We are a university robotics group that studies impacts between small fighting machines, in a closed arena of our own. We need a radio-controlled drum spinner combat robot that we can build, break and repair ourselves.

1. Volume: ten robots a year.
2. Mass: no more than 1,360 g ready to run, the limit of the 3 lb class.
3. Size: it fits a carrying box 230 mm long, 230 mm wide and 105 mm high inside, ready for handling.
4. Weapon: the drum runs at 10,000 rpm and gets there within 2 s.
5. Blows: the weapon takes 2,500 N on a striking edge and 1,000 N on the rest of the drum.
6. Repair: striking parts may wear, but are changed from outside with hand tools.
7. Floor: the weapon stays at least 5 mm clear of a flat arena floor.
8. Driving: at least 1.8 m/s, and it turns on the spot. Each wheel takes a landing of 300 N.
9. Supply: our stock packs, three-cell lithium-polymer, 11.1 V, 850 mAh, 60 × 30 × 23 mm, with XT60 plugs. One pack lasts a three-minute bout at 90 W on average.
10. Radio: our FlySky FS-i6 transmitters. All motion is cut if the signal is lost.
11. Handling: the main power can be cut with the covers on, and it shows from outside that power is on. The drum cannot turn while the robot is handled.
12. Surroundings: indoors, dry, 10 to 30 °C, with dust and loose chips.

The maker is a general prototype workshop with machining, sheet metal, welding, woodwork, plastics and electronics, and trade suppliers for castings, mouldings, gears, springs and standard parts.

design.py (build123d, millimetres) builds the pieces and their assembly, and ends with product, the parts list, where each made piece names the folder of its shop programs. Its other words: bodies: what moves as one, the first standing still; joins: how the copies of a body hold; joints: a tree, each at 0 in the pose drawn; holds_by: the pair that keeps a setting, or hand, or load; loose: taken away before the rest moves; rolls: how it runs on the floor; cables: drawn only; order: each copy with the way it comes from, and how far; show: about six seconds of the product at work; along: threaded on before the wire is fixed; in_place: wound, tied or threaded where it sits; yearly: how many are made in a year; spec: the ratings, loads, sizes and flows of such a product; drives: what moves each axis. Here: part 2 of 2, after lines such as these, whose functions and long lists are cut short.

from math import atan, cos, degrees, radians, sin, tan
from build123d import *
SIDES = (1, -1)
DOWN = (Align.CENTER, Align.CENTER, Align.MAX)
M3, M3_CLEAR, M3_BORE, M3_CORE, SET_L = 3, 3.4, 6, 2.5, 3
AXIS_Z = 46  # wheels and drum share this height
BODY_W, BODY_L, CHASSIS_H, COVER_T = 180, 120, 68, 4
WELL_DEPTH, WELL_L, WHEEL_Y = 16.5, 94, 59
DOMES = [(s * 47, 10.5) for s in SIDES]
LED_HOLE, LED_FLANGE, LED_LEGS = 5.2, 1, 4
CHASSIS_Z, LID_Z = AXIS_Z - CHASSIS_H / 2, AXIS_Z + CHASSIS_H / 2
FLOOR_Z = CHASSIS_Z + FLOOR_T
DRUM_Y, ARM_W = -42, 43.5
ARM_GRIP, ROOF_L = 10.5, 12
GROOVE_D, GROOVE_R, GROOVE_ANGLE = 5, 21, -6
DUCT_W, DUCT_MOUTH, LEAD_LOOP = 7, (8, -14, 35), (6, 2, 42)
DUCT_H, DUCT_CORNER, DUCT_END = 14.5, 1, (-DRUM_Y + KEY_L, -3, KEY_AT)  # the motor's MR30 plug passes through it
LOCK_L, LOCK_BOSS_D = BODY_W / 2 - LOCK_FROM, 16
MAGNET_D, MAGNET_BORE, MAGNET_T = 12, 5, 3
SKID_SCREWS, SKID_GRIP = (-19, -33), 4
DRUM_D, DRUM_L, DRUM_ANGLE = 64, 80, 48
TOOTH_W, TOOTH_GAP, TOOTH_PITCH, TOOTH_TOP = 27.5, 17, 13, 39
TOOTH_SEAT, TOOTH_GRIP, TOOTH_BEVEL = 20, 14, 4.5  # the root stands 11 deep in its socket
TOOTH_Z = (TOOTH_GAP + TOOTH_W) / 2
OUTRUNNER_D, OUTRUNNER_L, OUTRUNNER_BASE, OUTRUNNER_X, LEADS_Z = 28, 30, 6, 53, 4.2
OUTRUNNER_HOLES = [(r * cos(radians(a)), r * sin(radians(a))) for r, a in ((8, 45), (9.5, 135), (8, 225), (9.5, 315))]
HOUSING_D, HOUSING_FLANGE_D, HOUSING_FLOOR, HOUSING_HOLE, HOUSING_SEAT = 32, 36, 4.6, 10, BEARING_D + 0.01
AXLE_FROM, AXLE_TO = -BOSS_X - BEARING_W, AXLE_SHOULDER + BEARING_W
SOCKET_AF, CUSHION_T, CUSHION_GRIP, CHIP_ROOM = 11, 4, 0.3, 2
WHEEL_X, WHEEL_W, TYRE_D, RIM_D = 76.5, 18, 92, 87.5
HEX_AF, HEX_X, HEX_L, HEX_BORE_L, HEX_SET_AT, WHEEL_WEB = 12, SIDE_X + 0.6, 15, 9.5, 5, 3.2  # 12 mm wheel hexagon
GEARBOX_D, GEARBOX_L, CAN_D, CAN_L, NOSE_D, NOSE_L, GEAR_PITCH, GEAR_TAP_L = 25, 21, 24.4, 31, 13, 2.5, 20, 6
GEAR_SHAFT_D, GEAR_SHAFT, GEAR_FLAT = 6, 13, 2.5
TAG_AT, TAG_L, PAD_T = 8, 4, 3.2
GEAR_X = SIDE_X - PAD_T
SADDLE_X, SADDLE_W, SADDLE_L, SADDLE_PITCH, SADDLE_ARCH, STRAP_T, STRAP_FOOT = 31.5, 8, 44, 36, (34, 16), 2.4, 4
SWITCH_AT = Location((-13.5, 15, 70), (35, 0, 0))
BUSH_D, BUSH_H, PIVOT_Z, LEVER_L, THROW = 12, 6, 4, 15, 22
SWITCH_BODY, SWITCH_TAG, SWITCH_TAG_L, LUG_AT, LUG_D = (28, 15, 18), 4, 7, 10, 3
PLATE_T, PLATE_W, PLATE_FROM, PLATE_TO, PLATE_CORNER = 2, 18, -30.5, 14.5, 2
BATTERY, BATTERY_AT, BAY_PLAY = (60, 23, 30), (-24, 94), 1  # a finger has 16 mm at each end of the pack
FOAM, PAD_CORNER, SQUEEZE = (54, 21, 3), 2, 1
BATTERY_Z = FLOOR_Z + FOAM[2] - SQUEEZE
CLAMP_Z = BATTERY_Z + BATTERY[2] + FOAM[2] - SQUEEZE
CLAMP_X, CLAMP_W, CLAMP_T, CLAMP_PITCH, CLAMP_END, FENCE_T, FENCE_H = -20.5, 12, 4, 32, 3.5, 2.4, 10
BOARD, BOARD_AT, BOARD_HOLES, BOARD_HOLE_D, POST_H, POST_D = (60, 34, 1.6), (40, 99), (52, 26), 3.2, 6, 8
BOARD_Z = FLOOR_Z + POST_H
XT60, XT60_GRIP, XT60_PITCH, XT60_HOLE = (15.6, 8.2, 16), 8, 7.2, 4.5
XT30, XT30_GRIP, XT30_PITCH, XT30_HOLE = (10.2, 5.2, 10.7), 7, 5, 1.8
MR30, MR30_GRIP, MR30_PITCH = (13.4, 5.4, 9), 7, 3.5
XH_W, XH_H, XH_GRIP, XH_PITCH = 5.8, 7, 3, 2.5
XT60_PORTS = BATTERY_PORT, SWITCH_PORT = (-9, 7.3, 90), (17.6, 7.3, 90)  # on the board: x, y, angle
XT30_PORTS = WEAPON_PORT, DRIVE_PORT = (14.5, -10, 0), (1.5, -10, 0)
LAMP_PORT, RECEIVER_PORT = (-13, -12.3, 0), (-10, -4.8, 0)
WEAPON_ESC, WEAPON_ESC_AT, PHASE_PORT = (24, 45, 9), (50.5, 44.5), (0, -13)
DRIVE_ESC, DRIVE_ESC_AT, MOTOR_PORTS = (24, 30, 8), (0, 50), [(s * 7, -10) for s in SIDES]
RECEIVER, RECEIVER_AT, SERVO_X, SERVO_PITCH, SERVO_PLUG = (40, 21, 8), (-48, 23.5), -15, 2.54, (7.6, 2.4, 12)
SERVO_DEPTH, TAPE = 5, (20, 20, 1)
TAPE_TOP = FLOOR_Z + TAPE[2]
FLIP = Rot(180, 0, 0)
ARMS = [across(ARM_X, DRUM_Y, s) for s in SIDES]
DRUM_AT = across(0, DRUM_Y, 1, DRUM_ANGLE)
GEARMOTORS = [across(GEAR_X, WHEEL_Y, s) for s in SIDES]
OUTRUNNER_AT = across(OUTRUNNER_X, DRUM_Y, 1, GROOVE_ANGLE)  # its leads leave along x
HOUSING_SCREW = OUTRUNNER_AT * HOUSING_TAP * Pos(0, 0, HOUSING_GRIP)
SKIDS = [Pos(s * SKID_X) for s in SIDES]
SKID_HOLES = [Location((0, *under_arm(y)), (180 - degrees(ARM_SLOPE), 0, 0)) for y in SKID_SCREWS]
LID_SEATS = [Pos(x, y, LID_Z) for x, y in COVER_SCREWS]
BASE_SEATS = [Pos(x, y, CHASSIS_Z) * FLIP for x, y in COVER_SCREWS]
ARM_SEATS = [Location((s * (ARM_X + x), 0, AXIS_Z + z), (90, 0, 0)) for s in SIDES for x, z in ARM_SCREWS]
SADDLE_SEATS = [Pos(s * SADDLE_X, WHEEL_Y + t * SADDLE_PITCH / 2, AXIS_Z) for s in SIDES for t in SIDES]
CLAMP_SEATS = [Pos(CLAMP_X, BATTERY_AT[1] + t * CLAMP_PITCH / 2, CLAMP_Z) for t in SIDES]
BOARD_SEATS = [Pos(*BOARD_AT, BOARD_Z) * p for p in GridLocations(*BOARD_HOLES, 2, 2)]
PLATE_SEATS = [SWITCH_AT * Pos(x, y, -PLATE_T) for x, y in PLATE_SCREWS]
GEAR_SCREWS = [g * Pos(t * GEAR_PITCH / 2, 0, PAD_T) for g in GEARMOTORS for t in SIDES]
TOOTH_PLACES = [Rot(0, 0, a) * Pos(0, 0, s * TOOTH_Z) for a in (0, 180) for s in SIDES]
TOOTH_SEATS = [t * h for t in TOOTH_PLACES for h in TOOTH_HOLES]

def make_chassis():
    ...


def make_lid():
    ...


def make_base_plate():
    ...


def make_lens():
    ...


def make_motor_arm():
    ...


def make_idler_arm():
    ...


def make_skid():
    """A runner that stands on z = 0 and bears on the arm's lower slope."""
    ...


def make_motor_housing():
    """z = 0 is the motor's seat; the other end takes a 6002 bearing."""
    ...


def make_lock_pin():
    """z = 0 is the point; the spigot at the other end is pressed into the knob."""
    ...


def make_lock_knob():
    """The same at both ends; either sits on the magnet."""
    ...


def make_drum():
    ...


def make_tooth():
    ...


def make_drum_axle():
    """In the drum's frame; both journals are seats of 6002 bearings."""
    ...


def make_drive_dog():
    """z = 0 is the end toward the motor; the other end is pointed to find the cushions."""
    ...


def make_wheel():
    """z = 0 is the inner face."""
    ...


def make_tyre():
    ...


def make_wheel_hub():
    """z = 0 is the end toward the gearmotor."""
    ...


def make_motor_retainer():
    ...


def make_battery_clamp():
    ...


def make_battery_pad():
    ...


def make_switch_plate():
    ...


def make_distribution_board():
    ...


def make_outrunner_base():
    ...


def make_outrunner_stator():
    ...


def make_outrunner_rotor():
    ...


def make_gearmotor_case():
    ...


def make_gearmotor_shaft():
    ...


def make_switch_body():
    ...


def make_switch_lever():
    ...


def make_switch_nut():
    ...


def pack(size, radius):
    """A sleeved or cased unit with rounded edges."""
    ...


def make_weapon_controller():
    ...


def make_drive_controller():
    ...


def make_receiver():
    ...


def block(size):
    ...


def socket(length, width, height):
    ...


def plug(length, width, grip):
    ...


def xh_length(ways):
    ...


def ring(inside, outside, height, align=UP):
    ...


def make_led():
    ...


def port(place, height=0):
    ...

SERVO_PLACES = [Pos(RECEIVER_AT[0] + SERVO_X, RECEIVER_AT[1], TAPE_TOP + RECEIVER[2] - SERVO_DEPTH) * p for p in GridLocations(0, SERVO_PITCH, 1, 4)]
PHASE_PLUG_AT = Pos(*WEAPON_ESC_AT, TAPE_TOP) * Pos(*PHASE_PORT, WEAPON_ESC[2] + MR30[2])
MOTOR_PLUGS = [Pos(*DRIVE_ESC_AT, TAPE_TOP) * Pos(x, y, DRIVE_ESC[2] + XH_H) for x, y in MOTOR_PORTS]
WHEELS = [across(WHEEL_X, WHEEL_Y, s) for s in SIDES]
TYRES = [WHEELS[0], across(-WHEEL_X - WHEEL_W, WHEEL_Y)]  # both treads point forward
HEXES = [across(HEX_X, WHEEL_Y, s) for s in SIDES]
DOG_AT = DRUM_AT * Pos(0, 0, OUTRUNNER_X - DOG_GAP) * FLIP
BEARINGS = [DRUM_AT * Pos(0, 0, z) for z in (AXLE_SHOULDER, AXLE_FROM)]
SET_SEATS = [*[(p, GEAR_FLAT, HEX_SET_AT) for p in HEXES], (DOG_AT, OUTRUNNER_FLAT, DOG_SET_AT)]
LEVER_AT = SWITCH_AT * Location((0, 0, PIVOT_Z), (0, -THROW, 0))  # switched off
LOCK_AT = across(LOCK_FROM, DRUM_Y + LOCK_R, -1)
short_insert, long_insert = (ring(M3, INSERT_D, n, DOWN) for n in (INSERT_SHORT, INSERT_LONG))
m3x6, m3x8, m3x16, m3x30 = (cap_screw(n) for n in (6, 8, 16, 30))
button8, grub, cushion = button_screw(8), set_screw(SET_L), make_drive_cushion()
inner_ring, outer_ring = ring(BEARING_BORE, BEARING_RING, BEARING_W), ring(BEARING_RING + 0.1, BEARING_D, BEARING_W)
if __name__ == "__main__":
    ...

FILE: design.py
    wheel, tyre, wheel_hub, tooth = make_wheel(), make_tyre(), make_wheel_hub(), make_tooth()
    lens, led, skid, strap, pad = make_lens(), make_led(), make_skid(), make_motor_retainer(), make_battery_pad()
    gear_case, gear_shaft, tape, servo_plug = make_gearmotor_case(), make_gearmotor_shaft(), block(TAPE), block(SERVO_PLUG)
    xt60_socket, xt60_plug = socket(*XT60), plug(*XT60[:2], XT60_GRIP)
    xt30_socket, xt30_plug, two_way_plug = socket(*XT30), plug(*XT30[:2], XT30_GRIP), plug(xh_length(2), XH_W, XH_GRIP)
    lamps = [Pos(x, y, LID_Z) for x, y in DOMES]
    skid_seats = [place * hole for place in SKIDS for hole in SKID_HOLES]

    assembly = Compound(children=[
        Location() * make_chassis(),  # Chassis-1
        Pos(0, 0, LID_Z) * make_lid(),  # Lid-1
        Location((0, 0, CHASSIS_Z), (0, 180, 0)) * make_base_plate(),  # Base plate-1
        *[p * short_insert for p in LID_SEATS + BASE_SEATS + SADDLE_SEATS + CLAMP_SEATS + BOARD_SEATS + PLATE_SEATS],  # Chassis insert
        *[p * long_insert for p in ARM_SEATS],  # Arm insert
        *[p * Pos(0, 0, COVER_T) * button8 for p in LID_SEATS + BASE_SEATS],  # Cover screw, nylon patch
        lamps[0] * Pos(0, 0, COVER_T) * lens,  # Green lens-1
        lamps[1] * Pos(0, 0, COVER_T) * lens,  # Red lens-1
        lamps[0] * Pos(0, 0, -LED_FLANGE) * led,  # Green LED-1
        lamps[1] * Pos(0, 0, -LED_FLANGE) * led,  # Red LED-1

        ARMS[0] * make_motor_arm(),  # Motor arm-1
        ARMS[1] * make_idler_arm(),  # Idler arm-1
        *[p * Pos(0, 0, ARM_GRIP) * m3x16 for p in ARM_SEATS],  # Arm screw, nylon patch
        *[p * skid for p in SKIDS],  # Skid
        *[p * short_insert for p in skid_seats],  # Skid insert
        *[p * Pos(0, 0, SKID_GRIP) * m3x8 for p in skid_seats],  # Skid screw, nylon patch
        OUTRUNNER_AT * make_motor_housing(),  # Motor housing-1
        HOUSING_SCREW * button8,  # Housing screw, nylon patch-1
        OUTRUNNER_AT * make_outrunner_base(),  # Weapon motor base-1
        OUTRUNNER_AT * make_outrunner_stator(),  # Weapon stator-1
        DRUM_AT * Pos(0, 0, OUTRUNNER_X) * make_outrunner_rotor(),  # Weapon rotor-1
        *[OUTRUNNER_AT * Pos(x, y, -HOUSING_FLOOR) * FLIP * button8 for x, y in OUTRUNNER_HOLES],  # Weapon motor screw, nylon patch
        *[p * inner_ring for p in BEARINGS],  # Bearing inner ring
        *[p * outer_ring for p in BEARINGS],  # Bearing outer ring
        LOCK_AT * make_lock_pin(),  # Lock pin-1
        LOCK_AT * Pos(0, 0, LOCK_L) * make_lock_knob(),  # Lock knob-1
        LOCK_AT * Pos(0, 0, LOCK_L) * ring(MAGNET_BORE, MAGNET_D, MAGNET_T, DOWN),  # Lock magnet-1

        DRUM_AT * make_drum(),  # Drum-1
        DRUM_AT * make_drum_axle(),  # Drum axle-1
        *[DRUM_AT * p * tooth for p in TOOTH_PLACES],  # Tooth
        *[DRUM_AT * p * Pos(0, 0, TOOTH_GRIP) * m3x30 for p in TOOTH_SEATS],  # Tooth screw, nylon patch
        *[DRUM_AT * Pos(0, 0, AXLE_TO - n * CUSHION_T) * cushion for n in (2, 1)],  # Drive cushion
        DOG_AT * make_drive_dog(),  # Drive dog-1
        *[p * Location((0, flat + SET_L, z), (-90, 0, 0)) * grub for p, flat, z in SET_SEATS],  # Set screw, nylon patch

        *[p * gear_case for p in GEARMOTORS],  # Gearmotor
        *[p * gear_shaft for p in GEARMOTORS],  # Gearmotor shaft
        *[p * button8 for p in GEAR_SCREWS],  # Gearmotor screw, nylon patch
        *[Pos(s * SADDLE_X, WHEEL_Y, AXIS_Z) * strap for s in SIDES],  # Motor retainer
        *[p * Pos(0, 0, STRAP_FOOT) * m3x8 for p in SADDLE_SEATS],  # Saddle screw, nylon patch
        *[p * wheel_hub for p in HEXES],  # Wheel hub
        WHEELS[0] * wheel,  # Left wheel-1
        WHEELS[1] * wheel,  # Right wheel-1
        *[p * tyre for p in TYRES],  # Tyre
        *[p * Pos(0, 0, HEX_L + WHEEL_WEB) * button8 for p in HEXES],  # Wheel screw, nylon patch

        SWITCH_AT * make_switch_plate(),  # Switch plate-1
        SWITCH_AT * make_switch_body(),  # Main switch-1
        LEVER_AT * make_switch_lever(),  # Switch lever-1
        SWITCH_AT * make_switch_nut(),  # Switch nut-1
        *[p * Pos(0, 0, PLATE_T) * m3x6 for p in PLATE_SEATS],  # Switch plate screw, nylon patch
        Pos(*BATTERY_AT, BATTERY_Z) * pack(BATTERY, 2),  # Battery-1
        *[Pos(*BATTERY_AT, z) * pad for z in (FLOOR_Z, CLAMP_Z - FOAM[2])],  # Battery pad
        Pos(CLAMP_X, BATTERY_AT[1], CLAMP_Z) * make_battery_clamp(),  # Battery clamp-1
        *[p * Pos(0, 0, CLAMP_T) * m3x8 for p in CLAMP_SEATS],  # Clamp screw, nylon patch
        Pos(*BOARD_AT, BOARD_Z) * make_distribution_board(),  # Distribution board-1
        *[p * Pos(0, 0, BOARD[2]) * m3x6 for p in BOARD_SEATS],  # Board screw, nylon patch
        *[port(p) * xt60_socket for p in XT60_PORTS],  # XT60 socket
        *[port(p, XT60[2]) * xt60_plug for p in XT60_PORTS],  # XT60 plug
        *[port(p) * xt30_socket for p in XT30_PORTS],  # XT30 socket
        *[port(p, XT30[2]) * xt30_plug for p in XT30_PORTS],  # XT30 plug
        port(LAMP_PORT) * socket(xh_length(4), XH_W, XH_H),  # Four-way socket-1
        port(LAMP_PORT, XH_H) * plug(xh_length(4), XH_W, XH_GRIP),  # Four-way plug-1
        port(RECEIVER_PORT) * socket(xh_length(2), XH_W, XH_H),  # Two-way socket-1
        *[p * two_way_plug for p in (port(RECEIVER_PORT, XH_H), *MOTOR_PLUGS)],  # Two-way plug
        *[Pos(*p, FLOOR_Z) * tape for p in (WEAPON_ESC_AT, DRIVE_ESC_AT, RECEIVER_AT)],  # Foam tape
        Pos(*WEAPON_ESC_AT, TAPE_TOP) * make_weapon_controller(),  # Weapon controller-1
        PHASE_PLUG_AT * plug(*MR30[:2], MR30_GRIP),  # Phase plug-1
        Pos(*DRIVE_ESC_AT, TAPE_TOP) * make_drive_controller(),  # Drive controller-1
        Pos(*RECEIVER_AT, TAPE_TOP) * make_receiver(),  # Receiver-1
        *[p * servo_plug for p in SERVO_PLACES],  # Servo plug
    ])


# ---------------------------------------------------------------- Wiring

def loom(d, wires, *corners):
    """Wires (colour, offset at the start) side by side along straight runs, with bends of three diameters."""
    corners = [Vector(c) for c in corners]
    ways = [(b - a).normalized() for a, b in zip(corners, corners[1:])]
    radius = 3.05 * d + max(Vector(offset).length for _, offset in wires)
    cables = []
    for colour, offset in wires:
        side = Vector(offset)
        through = [(corners[0] + side, ways[0])]
        for corner, a, b in zip(corners[1:], ways, ways[1:]):
            turn = a.get_angle(b)
            back = radius * tan(radians(turn / 2))
            through.append((corner - a * back + side, a))
            side = side.rotate(Axis((0, 0, 0), a.cross(b)), turn)
            through.append((corner + b * back + side, b))
        through.append((corners[-1] + side, ways[-1]))
        cables.append({"d": d, "finish": f"{colour} rubber", "through": [["frame", list(p), list(w)] for p, w in through]})
    return cables


def wire(d, colour, *corners):
    return loom(d, [(colour, (0, 0, 0))], *corners)


def at(place, x=0, y=0, z=0):
    return (place * Pos(x, y, z)).position


def level(point, z):
    return Vector(point.X, point.Y, z)


def arch(d, colour, start, end, z):
    return wire(d, colour, start, level(start, z), level(end, z), end)


def harness():
    main, power, phase, drive, servo, lamp = 3, 2.4, 1.8, 1.6, 2, 1.2  # 16, 18, 20, 22 AWG, three-core servo lead, 26 AWG
    cables = []
    weapon_esc, drive_esc = Pos(*WEAPON_ESC_AT, TAPE_TOP), Pos(*DRIVE_ESC_AT, TAPE_TOP)
    for s, colour in zip(SIDES, ("red", "black")):
        battery, switch = (at(port(p, XT60[2] + XT60_GRIP), s * XT60_PITCH / 2) for p in XT60_PORTS)
        weapon, wheels = (at(port(p, XT30[2] + XT30_GRIP), s * XT30_PITCH / 2) for p in XT30_PORTS)
        cables += arch(main, colour, at(Pos(*BATTERY_AT, BATTERY_Z), BATTERY[0] / 2 - 2, 6 + s * 2.5, BATTERY[2]), battery, 56)
        end = at(weapon_esc, s * XT30_PITCH / 2, WEAPON_ESC[1] / 2, WEAPON_ESC[2] / 2)
        riser = end + (0, 7.4, 0)
        cables += wire(power, colour, weapon, level(weapon, 50), level(riser, 50), riser, end)
        end = at(drive_esc, 8 + s * 2, DRIVE_ESC[1] / 2, DRIVE_ESC[2] / 2)
        riser = end + (0, 12 - s, 0)
        over = level(riser, 58 + s * 2)
        cables += wire(drive, colour, wheels, level(wheels, over.Z), (wheels.X, over.Y, over.Z), over, riser, end)
        for side, motor_plug in zip(SIDES, MOTOR_PLUGS):
            tag = Vector(side * (GEAR_X - GEARBOX_L - CAN_L - TAG_L), WHEEL_Y + s * TAG_AT, AXIS_Z)
            end = at(motor_plug, -side * s * XH_PITCH / 2, 0, XH_GRIP)
            cables += wire(drive, colour, tag, (end.X, tag.Y, tag.Z), level(end, tag.Z), end)
        tag = SWITCH_AT * Pos(-s * SWITCH_TAG, 0.5, -PLATE_T - SWITCH_BODY[2] - SWITCH_TAG_L + 2)
        turn, lane = at(tag, 0, 28), 14 - s * 2
        cables += wire(main, "red", switch, level(switch, turn.Z), (lane, switch.Y, turn.Z), (lane, 77 + s * 3, turn.Z), turn + (0, 14 + s * 3, 0), turn, tag.position)

    for s, (x, y), colour in zip(SIDES, DOMES, ("green", "red")):
        start, run = at(port(LAMP_PORT, XH_H + XH_GRIP), s * XH_PITCH), 72
        pair = [(colour, (XH_PITCH / 2, 0, 0)), ("black", (-XH_PITCH / 2, 0, 0))]
        cables += loom(lamp, pair, start, level(start, run), (start.X, 72, run), (x, 42, run), (x, 30, run), (x, 20, run - 4), (x, y, run - 4),
                       (x, y, LID_Z - LED_FLANGE - LED_LEGS))

    plugs = [at(p, z=SERVO_PLUG[2]) for p in SERVO_PLACES]
    end = at(weapon_esc, -7, plugs[0].Y - WEAPON_ESC_AT[1] + 6, WEAPON_ESC[2])
    cables += wire(servo, "white", plugs[0], level(plugs[0], 37), (end.X - 14, plugs[0].Y, 37), level(end, 37), end)
    for start, x in zip(plugs[1:], (8, 2)):
        end = at(drive_esc, x, -DRIVE_ESC[1] / 2, DRIVE_ESC[2] / 2)
        cables += wire(servo, "white", start, level(start, 37), (x, start.Y, 37), (x, start.Y, end.Z), end)
    start, run = at(port(RECEIVER_PORT, XH_H + XH_GRIP)), 41
    pair = [("red", (-XH_PITCH / 2, 0, 0)), ("black", (XH_PITCH / 2, 0, 0))]
    cables += loom(lamp, pair, start, level(start, run), (13, start.Y, run), (13, 33, run), (-20, plugs[3].Y, run), level(plugs[3], run), plugs[3])

    # The phase leads loop in the mouth of the motor pocket
    mouth, way_out = at(ARMS[0], *DUCT_MOUTH) + (4.5, 0, 0), at(ARMS[0], *DUCT_END)
    duct = (way_out - mouth).normalized()
    over, fan = level(PHASE_PLUG_AT.position, 60), at(PHASE_PLUG_AT, z=MR30_GRIP + 8)
    trio = [("black", at(OUTRUNNER_AT * Rot(0, 90, 0) * Rot(0, 0, a), 1.05) - OUTRUNNER_AT.position) for a in (60, 180, 300)]
    leads = loom(phase, trio, at(OUTRUNNER_AT, OUTRUNNER_D / 2, 0, LEADS_Z), at(OUTRUNNER_AT, GROOVE_R, 0, LEADS_Z), at(OUTRUNNER_AT, GROOVE_R, 0, OUTRUNNER_L + LEADS_Z),
                 at(ARMS[0], *LEAD_LOOP), mouth - duct * 3, way_out + duct * 8, over - (0, 14, 0), over, fan)
    for n, lead in enumerate(sorted(leads, key=lambda c: c["through"][-1][1][0]), -1):
        lead["through"].append(["frame", list(at(PHASE_PLUG_AT, n * MR30_PITCH, 0, MR30_GRIP)), [0, 0, -1]])
    return cables + leads


# ---------------------------------------------------------------- Product

def copies(name, first, last=None):
    return [f"{name}-{n}" for n in (range(first, last + 1) if last else range(1, first + 1))]


def put(what, way, travel=30):
    return {"put": [what] if isinstance(what, str) else what, "from": list(way), "travel": travel}


def outward(place):
    return at(place, z=1) - place.position


def made(folder, material, finish):
    return {"folder": folder, "material": material, "finish": finish}


def thread(male, d, pitch, start, end):
    return {"male": male, "d": d, "pitch": pitch, "from": list(start), "to": list(end)}


def locked(name):
    return f"{name}, nylon patch"


X, Y, Z = Vector(1, 0, 0), Vector(0, 1, 0), Vector(0, 0, 1)
OUTRUNNER = "brushless outrunner motor 2830 1000 KV 11.1 V 170 W, 3.17 mm shaft with a flat, 13 mm out of the base"
GEARMOTOR = "DC planetary gear motor 25 mm 12 V 20:1 500 rpm, 2.5 A at stall, 6 mm D shaft 13 long, with suppression capacitors"
TOGGLE = "toggle switch SPST 12 V 30 A, 12 mm bushing"
ROW, FLANK = (at(DRUM_AT, *p) - DRUM_AT.position for p in ((1, 0), (0, 1)))
SET_SCREWS = copies(locked("Set screw"), 3)
DRUM_PIECES = ["Drum-1", "Drum axle-1", "Drive dog-1", "Weapon rotor-1", SET_SCREWS[2], *copies("Drive cushion", 2), *copies("Bearing inner ring", 2),
               *copies("Tooth", 4), *copies(locked("Tooth screw"), 8)]
SOCKETS = [*copies("XT60 socket", 2), *copies("XT30 socket", 2), "Four-way socket-1", "Two-way socket-1"]
PLUGS = [s.replace("socket", "plug") for s in SOCKETS]
WHEEL_NAMES = ("left wheel", "right wheel")

product = {
    "name": "Drum spinner combat robot",
    "yearly": 10,
    "pieces": {
        "Chassis": made("chassis", "PETG", "#123c9c plastic"),
        "Lid": made("lid", "PLA", "white plastic"),
        "Base plate": made("base_plate", "PLA", "white plastic"),
        "Motor arm": made("motor_arm", "PETG", "white plastic"),
        "Idler arm": made("idler_arm", "PETG", "white plastic"),
        "Green lens": made("lens", "PETG", "#84c888 plastic"),
        "Red lens": made("lens", "PETG", "#d23a1c plastic"),
        "Skid": made("skid", "PETG", "white plastic"),
        "Drum": made("drum", "PETG", "black plastic"),
        "Tooth": made("tooth", "PETG", "#1448c0 plastic"),
        "Left wheel": made("wheel", "PLA", "#c8488c plastic"),
        "Right wheel": made("wheel", "PLA", "black plastic"),
        "Tyre": made("tyre", "rubber", "#7448b0 rubber"),  # cold-cure polyurethane, cast on the wheel in a printed mould, as no printer here takes TPU
        "Drive cushion": made("drive_cushion", "rubber NBR", "black rubber"),  # 80 Shore A
        "Motor retainer": made("motor_retainer", "PETG", "#123c9c plastic"),
        "Battery clamp": made("battery_clamp", "PETG", "#123c9c plastic"),
        "Battery pad": made("battery_pad", "foam", "dark grey foam"),
        "Switch plate": made("switch_plate", "aluminium 5052-H32", "aluminium"),
        "Drum axle": made("drum_axle", "aluminium 6061-T6", "aluminium"),
        "Motor housing": made("motor_housing", "aluminium 6061-T6", "aluminium"),
        "Wheel hub": made("wheel_hub", "aluminium 6061-T6", "aluminium"),
        "Drive dog": made("drive_dog", "free-cutting steel 11SMnPb30", "blackened steel"),
        "Lock pin": made("lock_pin", "structural steel S355", "blackened steel"),
        "Lock knob": made("lock_knob", "free-cutting steel 11SMnPb30", "blackened steel"),
        "Distribution board": made("distribution_board", "FR4", "green"),

        "Weapon motor base": {"bought": OUTRUNNER, "finish": "aluminium", "material": "aluminium", "grams": 10,
                              "threads": [thread(False, M3, 0.5, (x, y, 0), (x, y, OUTRUNNER_BASE)) for x, y in OUTRUNNER_HOLES]},
        "Weapon stator": {"bought": OUTRUNNER, "finish": "copper", "material": "copper", "grams": 22},
        "Weapon rotor": {"bought": OUTRUNNER, "finish": "steel", "material": "steel", "grams": 22},
        "Gearmotor": {"bought": GEARMOTOR, "finish": "steel", "material": "steel", "grams": 60,
                      "threads": [thread(False, M3, 0.5, (s * GEAR_PITCH / 2, 0, 0), (s * GEAR_PITCH / 2, 0, -GEAR_TAP_L)) for s in SIDES]},
        "Gearmotor shaft": {"bought": GEARMOTOR, "finish": "steel", "material": "steel", "grams": 5},
        "Battery": {"bought": "lithium-polymer battery 3S 11.1 V 0.85 Ah 45C", "finish": "dark grey plastic", "grams": 75},
        "Weapon controller": {"bought": "brushless speed controller 30 A 11.1 V, AM32 with current sensor, limit set to 15 A, brake on stop, low-voltage cut-off, no BEC", "finish": "black plastic", "grams": 22},
        "Drive controller": {"bought": "dual brushed speed controller 2 x 5 A 11.1 V, with low-voltage cut-off, no BEC", "finish": "black plastic", "grams": 9},
        "Receiver": {"bought": "radio receiver FlySky FS-iA6 2.4 GHz 5 V, with failsafe", "finish": "black plastic", "grams": 7},
        "Main switch": {"bought": TOGGLE, "finish": "chrome", "grams": 16, "threads": [thread(True, BUSH_D, 0.75, (0, 0, -PLATE_T), (0, 0, BUSH_H))]},
        "Switch lever": {"bought": TOGGLE, "finish": "chrome", "grams": 2},
        "Switch nut": {"bought": "panel nut M12x0.75", "finish": "chrome", "material": "brass", "grams": 1, "threads": [thread(False, BUSH_D, 0.75, (0, 0, 0), (0, 0, 2.5))]},
        "Green LED": {"bought": "LED 5", "finish": "green plastic"},
        "Red LED": {"bought": "LED 5", "finish": "red plastic"},
        "XT60 socket": {"bought": "connector XT60PB 30 A, board socket", "finish": "yellow plastic", "grams": 3},  # male for the battery, female for the switch
        "XT60 plug": {"bought": "connector XT60 30 A, cable plug", "finish": "yellow plastic", "grams": 3.5},
        "XT30 socket": {"bought": "connector XT30UPB 15 A, board socket", "finish": "yellow plastic", "grams": 1},
        "XT30 plug": {"bought": "connector XT30U 15 A, cable plug", "finish": "yellow plastic", "grams": 1},
        "Phase plug": {"bought": "connector MR30 15 A, keyed three-pin cable plug", "finish": "yellow plastic", "grams": 1.5},
        "Four-way socket": {"bought": "connector JST B4B-XH-A 3 A", "finish": "white plastic", "grams": 0.5},
        "Four-way plug": {"bought": "connector JST XHP-4 3 A", "finish": "white plastic", "grams": 0.4},
        "Two-way socket": {"bought": "connector JST B2B-XH-A 3 A", "finish": "white plastic", "grams": 0.3},
        "Two-way plug": {"bought": "connector JST XHP-2 3 A", "finish": "white plastic", "grams": 0.2},
        "Servo plug": {"bought": "connector, three-pin servo plug 2.54 mm", "finish": "black plastic", "grams": 0.3},
        "Foam tape": {"bought": "double-sided foam tape 20 x 20 x 1", "finish": "grey foam", "material": "foam", "grams": 0.2},
        "Bearing inner ring": {"bought": "BEARING 6002", "grams": 10},  # 30 g with its outer ring
        "Bearing outer ring": {"bought": "BEARING 6002", "grams": 20},
        "Lock magnet": {"bought": "neodymium ring magnet 12 x 5 x 3, 20 N", "finish": "chrome", "material": "steel", "grams": 2},
        locked("Set screw"): {"bought": f"ISO4026 M3x{SET_L}"},
        locked("Tooth screw"): {"bought": "ISO4762 M3x30"},
        locked("Arm screw"): {"bought": "ISO4762 M3x16", "finish": "zinc steel"},
        **{locked(f"{name} screw"): {"bought": "ISO7380 M3x8", "finish": "zinc steel"} for name in ("Cover", "Weapon motor", "Housing", "Gearmotor", "Wheel")},
        **{locked(f"{name} screw"): {"bought": "ISO4762 M3x6"} for name in ("Board", "Switch plate")},
        **{locked(f"{name} screw"): {"bought": "ISO4762 M3x8"} for name in ("Saddle", "Clamp", "Skid")},
        **{name: {"bought": "INSERT M3x4"} for name in ("Chassis insert", "Skid insert")},
        "Arm insert": {"bought": "INSERT M3x6"},
    },
    "bodies": {
        "frame": ["Chassis-1"],
        "drum": DRUM_PIECES,
        **{name: [f"{name.capitalize()}-1", f"Tyre-{n}", f"Wheel hub-{n}", f"Gearmotor shaft-{n}", f"{locked('Wheel screw')}-{n}", SET_SCREWS[n - 1]]
           for n, name in enumerate(WHEEL_NAMES, 1)},
        "lever": ["Switch lever-1"],
        "lock pin": ["Lock pin-1", "Lock knob-1"],
    },
    "joins": [
        *[[insert, "Chassis-1", "press"] for insert in copies("Chassis insert", 20) + copies("Arm insert", 8)],
        *[[insert, "Motor arm-1" if n < 2 else "Idler arm-1", "press"] for n, insert in enumerate(copies("Skid insert", 4))],
        ["Lock magnet-1", "Idler arm-1", "glue"],
        *[[f"{colour} {part}-1", "Lid-1", "glue"] for colour in ("Green", "Red") for part in ("lens", "LED")],
        ["Lock knob-1", "Lock pin-1", "press"],
        ["Bearing outer ring-2", "Idler arm-1", "press"],
        *[[inner, "Drum axle-1", "press"] for inner in copies("Bearing inner ring", 2)],
        *[[cushion, other, "press"] for cushion in copies("Drive cushion", 2) for other in ("Drum axle-1", "Drive dog-1")],
        ["Tyre-1", "Left wheel-1", "overmould"],
        ["Tyre-2", "Right wheel-1", "overmould"],
        ["Battery pad-1", "Chassis-1", "glue"],
        ["Battery pad-2", "Battery clamp-1", "glue"],
        *[[f"Foam tape-{n}", other, "glue"] for n, unit in enumerate(("Weapon controller-1", "Drive controller-1", "Receiver-1"), 1) for other in (unit, "Chassis-1")],
        *[[s, "Distribution board-1", "solder"] for s in SOCKETS],
        # The plugs hold by their spring contacts and pull off by hand
        *[[p, s, "press"] for p, s in zip(PLUGS, SOCKETS)],
        ["Phase plug-1", "Weapon controller-1", "press"],
        *[[p, "Drive controller-1", "press"] for p in copies("Two-way plug", 2, 3)],
        *[[p, "Receiver-1", "press"] for p in copies("Servo plug", 4)],
    ],
    "joints": [
        {"name": "drum", "type": "hinge", "on": "frame", "moves": "drum", "at": [0, DRUM_Y, AXIS_Z], "axis": [-1, 0, 0]},
        *[{"name": name, "type": "hinge", "on": "frame", "moves": name, "at": [s * WHEEL_X, WHEEL_Y, AXIS_Z], "axis": [1, 0, 0]} for name, s in zip(WHEEL_NAMES, SIDES)],
        {"name": "switch", "type": "hinge", "on": "frame", "moves": "lever", "at": list(at(SWITCH_AT, z=PIVOT_Z)), "axis": list(at(SWITCH_AT, y=1) - SWITCH_AT.position),
         "range": [0, 2 * THROW], "holds_by": ["Switch lever-1", "Main switch-1"]},
        # The magnet under its knob keeps the lock pin in until it is pulled
        {"name": "lock", "type": "slide", "on": "frame", "moves": "lock pin", "at": list(LOCK_AT.position), "axis": [-1, 0, 0], "range": [0, LOCK_L], "loose": True},
    ],
    "drives": [
        {"joint": "drum", "by": ["Weapon stator-1", "Weapon rotor-1"], "rated": 0.1, "peak": 0.14, "speed": 60000},
        *[{"joint": name, "by": [f"Gearmotor-{n}", f"Gearmotor shaft-{n}"], "rated": 0.12, "peak": 0.42, "speed": 2760} for n, name in enumerate(WHEEL_NAMES, 1)],
    ],
    "rolls": {"along": [0, -1, 0], "wheels": [[name, f"Tyre-{n}"] for n, name in enumerate(WHEEL_NAMES, 1)]},
    # Rails: 11.1 V from the battery (0.85 Ah, 38 A), by XT60 plugs and 16 AWG through a 25 A fuse and the 30 A main switch, which cuts all drives;
    #        8 A in a bout, 20 A at most.
    #        5 V, 0.1 A, from the board's regulator to the receiver and the green lamp. The red lamp hangs on the switched 11.1 V.
    # Weapon motor: 30 A brushless controller, fed by an XT30 and 18 AWG; receiver channel 3. It limits its current to 15 A, also with the drum
    #        slowed or jammed, and spin-up takes about a second. The motor's three 20 AWG leads run through the motor arm to a keyed MR30 plug;
    #        each spin-up warms them by about 4 K.
    # Gearmotors, 2.5 A each at stall: dual 5 A controller, fed by an XT30; each motor has 22 AWG leads with a keyed plug; receiver channels 1 and 2.
    # The battery has no protection circuit of its own. The fuse takes a short, and the controllers stop the motors when it runs low;
    #        receiver and lamps drain it until the switch is opened.
    # On loss of signal the receiver stops all three motors, and the weapon controller brakes the drum through its motor.
    #        There are no other brakes, and no encoders, sensors or fans.
    "cables": harness(),
    # Each unit comes with its leads and plug, soldered at the bench; the weapon motor's plug passes the duct ahead of the motor
    "order": [
        {"put": ["Chassis-1"]},
        put(copies("Chassis insert", 4) + copies("Chassis insert", 9, 18), Z, 70),
        put(copies("Chassis insert", 5, 8), -Z),
        put(copies("Chassis insert", 19, 20), outward(SWITCH_AT)),
        put(copies("Arm insert", 8), -Y),
        put(copies("Foam tape", 3) + ["Battery pad-1"], Z, 70),
        put(["Weapon controller-1", "Drive controller-1"], Z, 70),
        {"put": ["Receiver-1"], "path": [[0, 0, 14], [42, 0, 0], [0, 0, 60]]},
        *[put(servo_plug, Z, 70) for servo_plug in copies("Servo plug", 4)],
        {"group": "board", "steps": [{"put": ["Distribution board-1"]}, put(SOCKETS, Z)]},
        put("@board", Z, 70),
        put(copies(locked("Board screw"), 4), Z, 70),
        *[{"put": [f"Gearmotor-{n}", f"Gearmotor shaft-{n}"], "path": [[-s * (GEAR_SHAFT + 0.3), 0, 0], [0, 0, 60]]} for n, s in enumerate(SIDES, 1)],
        put(copies(locked("Gearmotor screw"), 1, 2), X),
        put(copies(locked("Gearmotor screw"), 3, 4), -X),
        put(copies("Motor retainer", 2), Z, 50),
        put(copies(locked("Saddle screw"), 4), Z, 50),
        put(copies("Two-way plug", 2, 3), Z, 60),
        {"group": "switch", "steps": [{"put": ["Switch plate-1"]},
                                      {"put": ["Main switch-1", "Switch lever-1"], "path": [list(-outward(SWITCH_AT) * (BUSH_H + PLATE_T + 0.5)), list(-outward(LEVER_AT) * 20)]},
                                      {"put": ["Switch nut-1"], "path": [list(outward(SWITCH_AT) * (BUSH_H + 0.5)), list(outward(LEVER_AT) * 20)]}]},
        put("@switch", Z, 50),
        put(copies(locked("Switch plate screw"), 2), outward(SWITCH_AT)),

        {"group": "weapon", "steps": [
            {"put": ["Idler arm-1"]},
            put(copies("Skid insert", 3, 4), outward(SKID_HOLES[0])),
            put("Lock magnet-1", -X),
            {"group": "rotor", "steps": [
                {"put": ["Drum-1"]},
                put("Drum axle-1", -X, 95),
                put(copies("Tooth", 1, 2), ROW),
                put(copies("Tooth", 3, 4), -ROW),
                put(copies(locked("Tooth screw"), 1, 4), ROW, 40),
                put(copies(locked("Tooth screw"), 5, 8), -ROW, 40),
                *[put(cushion, X) for cushion in copies("Drive cushion", 2)],
                *[put([f"Bearing outer ring-{n}", f"Bearing inner ring-{n}"], X * s) for n, s in enumerate(SIDES, 1)],
            ]},
            put("@rotor", X),
            {"group": "motor arm", "steps": [
                {"put": ["Motor arm-1"]},
                put(copies("Skid insert", 1, 2), outward(SKID_HOLES[0])),
                put("Motor housing-1", -X),
                put(copies(locked("Housing screw"), 1), outward(HOUSING_SCREW)),
                {"group": "motor", "steps": [{"put": ["Weapon motor base-1", "Weapon stator-1", "Weapon rotor-1"]}, put("Drive dog-1", -X), put(SET_SCREWS[2], -FLANK)]},
                put("@motor", X, 60),
                put(copies(locked("Weapon motor screw"), 4), -X),
            ]},
            put("@motor arm", X),
        ]},
        put("@weapon", -Y),
        put(copies(locked("Arm screw"), 8), -Y, 60),

        *[step for n, (name, s) in enumerate(zip(WHEEL_NAMES, SIDES), 1) for step in (
            put(f"Wheel hub-{n}", X * s),
            put(SET_SCREWS[n - 1], Z * s, 40),
            {"group": name, "steps": [{"put": [f"{name.capitalize()}-1"]}, {"put": [f"Tyre-{n}"], "in_place": "poured"}]},
            put(f"@{name}", X * s),
            put(f"{locked('Wheel screw')}-{n}", X * s),
        )],
        put(copies("Skid", 2), outward(SKID_HOLES[0])),
        put(copies(locked("Skid screw"), 4), outward(SKID_HOLES[0])),
        put("Base plate-1", -Z),
        put(copies(locked("Cover screw"), 5, 8), -Z),

        {"group": "lock", "steps": [{"put": ["Lock pin-1"]}, put("Lock knob-1", -X)]},
        put("@lock", -X, 65),
        put("Battery-1", Z, 70),
        {"group": "clamp", "steps": [{"put": ["Battery clamp-1"]}, put("Battery pad-2", -Z)]},
        put("@clamp", Z, 40),
        put(copies(locked("Clamp screw"), 2), Z, 40),
        put([*PLUGS, "Phase plug-1"], Z, 60),
        {"group": "lid", "steps": [{"put": ["Lid-1"]}, put(["Green lens-1", "Red lens-1"], Z), put(["Green LED-1", "Red LED-1"], -Z)]},
        put("@lid", Z),
        put(copies(locked("Cover screw"), 4), Z),
    ],
    "show": [
        {"move": {"switch": 2 * THROW}, "seconds": 0.4},
        {"light": True, "seconds": 0.3},
        {"move": {"lock": LOCK_L}, "seconds": 0.7},
        {"move": {"drum": 720}, "seconds": 1.2},
        {"move": {"drum": 2880, "roll": 250}, "seconds": 2, "steady": True},
        {"move": {"drum": 4320, "roll": 0}, "seconds": 1.4},
    ],
    # A full hit takes 50 J from the drum over the 20 mm of arc in which a tooth bites: 2,500 N on its tip. A blow on the drum's shell is 1,000 N.
    "spec": {"grams": 1180, "size": [None, None, TYRE_D], "volts": 11.1, "watts": 90, "run_hours": 0.05, "rpm": 10000,
             "loads": [{"on": "Drum-1", "newtons": 1000, "way": [0, 0, -1], "at": [0, DRUM_Y, AXIS_Z + DRUM_D / 2]},
                       {"on": "Tooth-3", "newtons": 2500, "way": list(-FLANK), "at": list(at(DRUM_AT, 2 - TOOTH_TOP, 8, TOOTH_Z))}]},
}
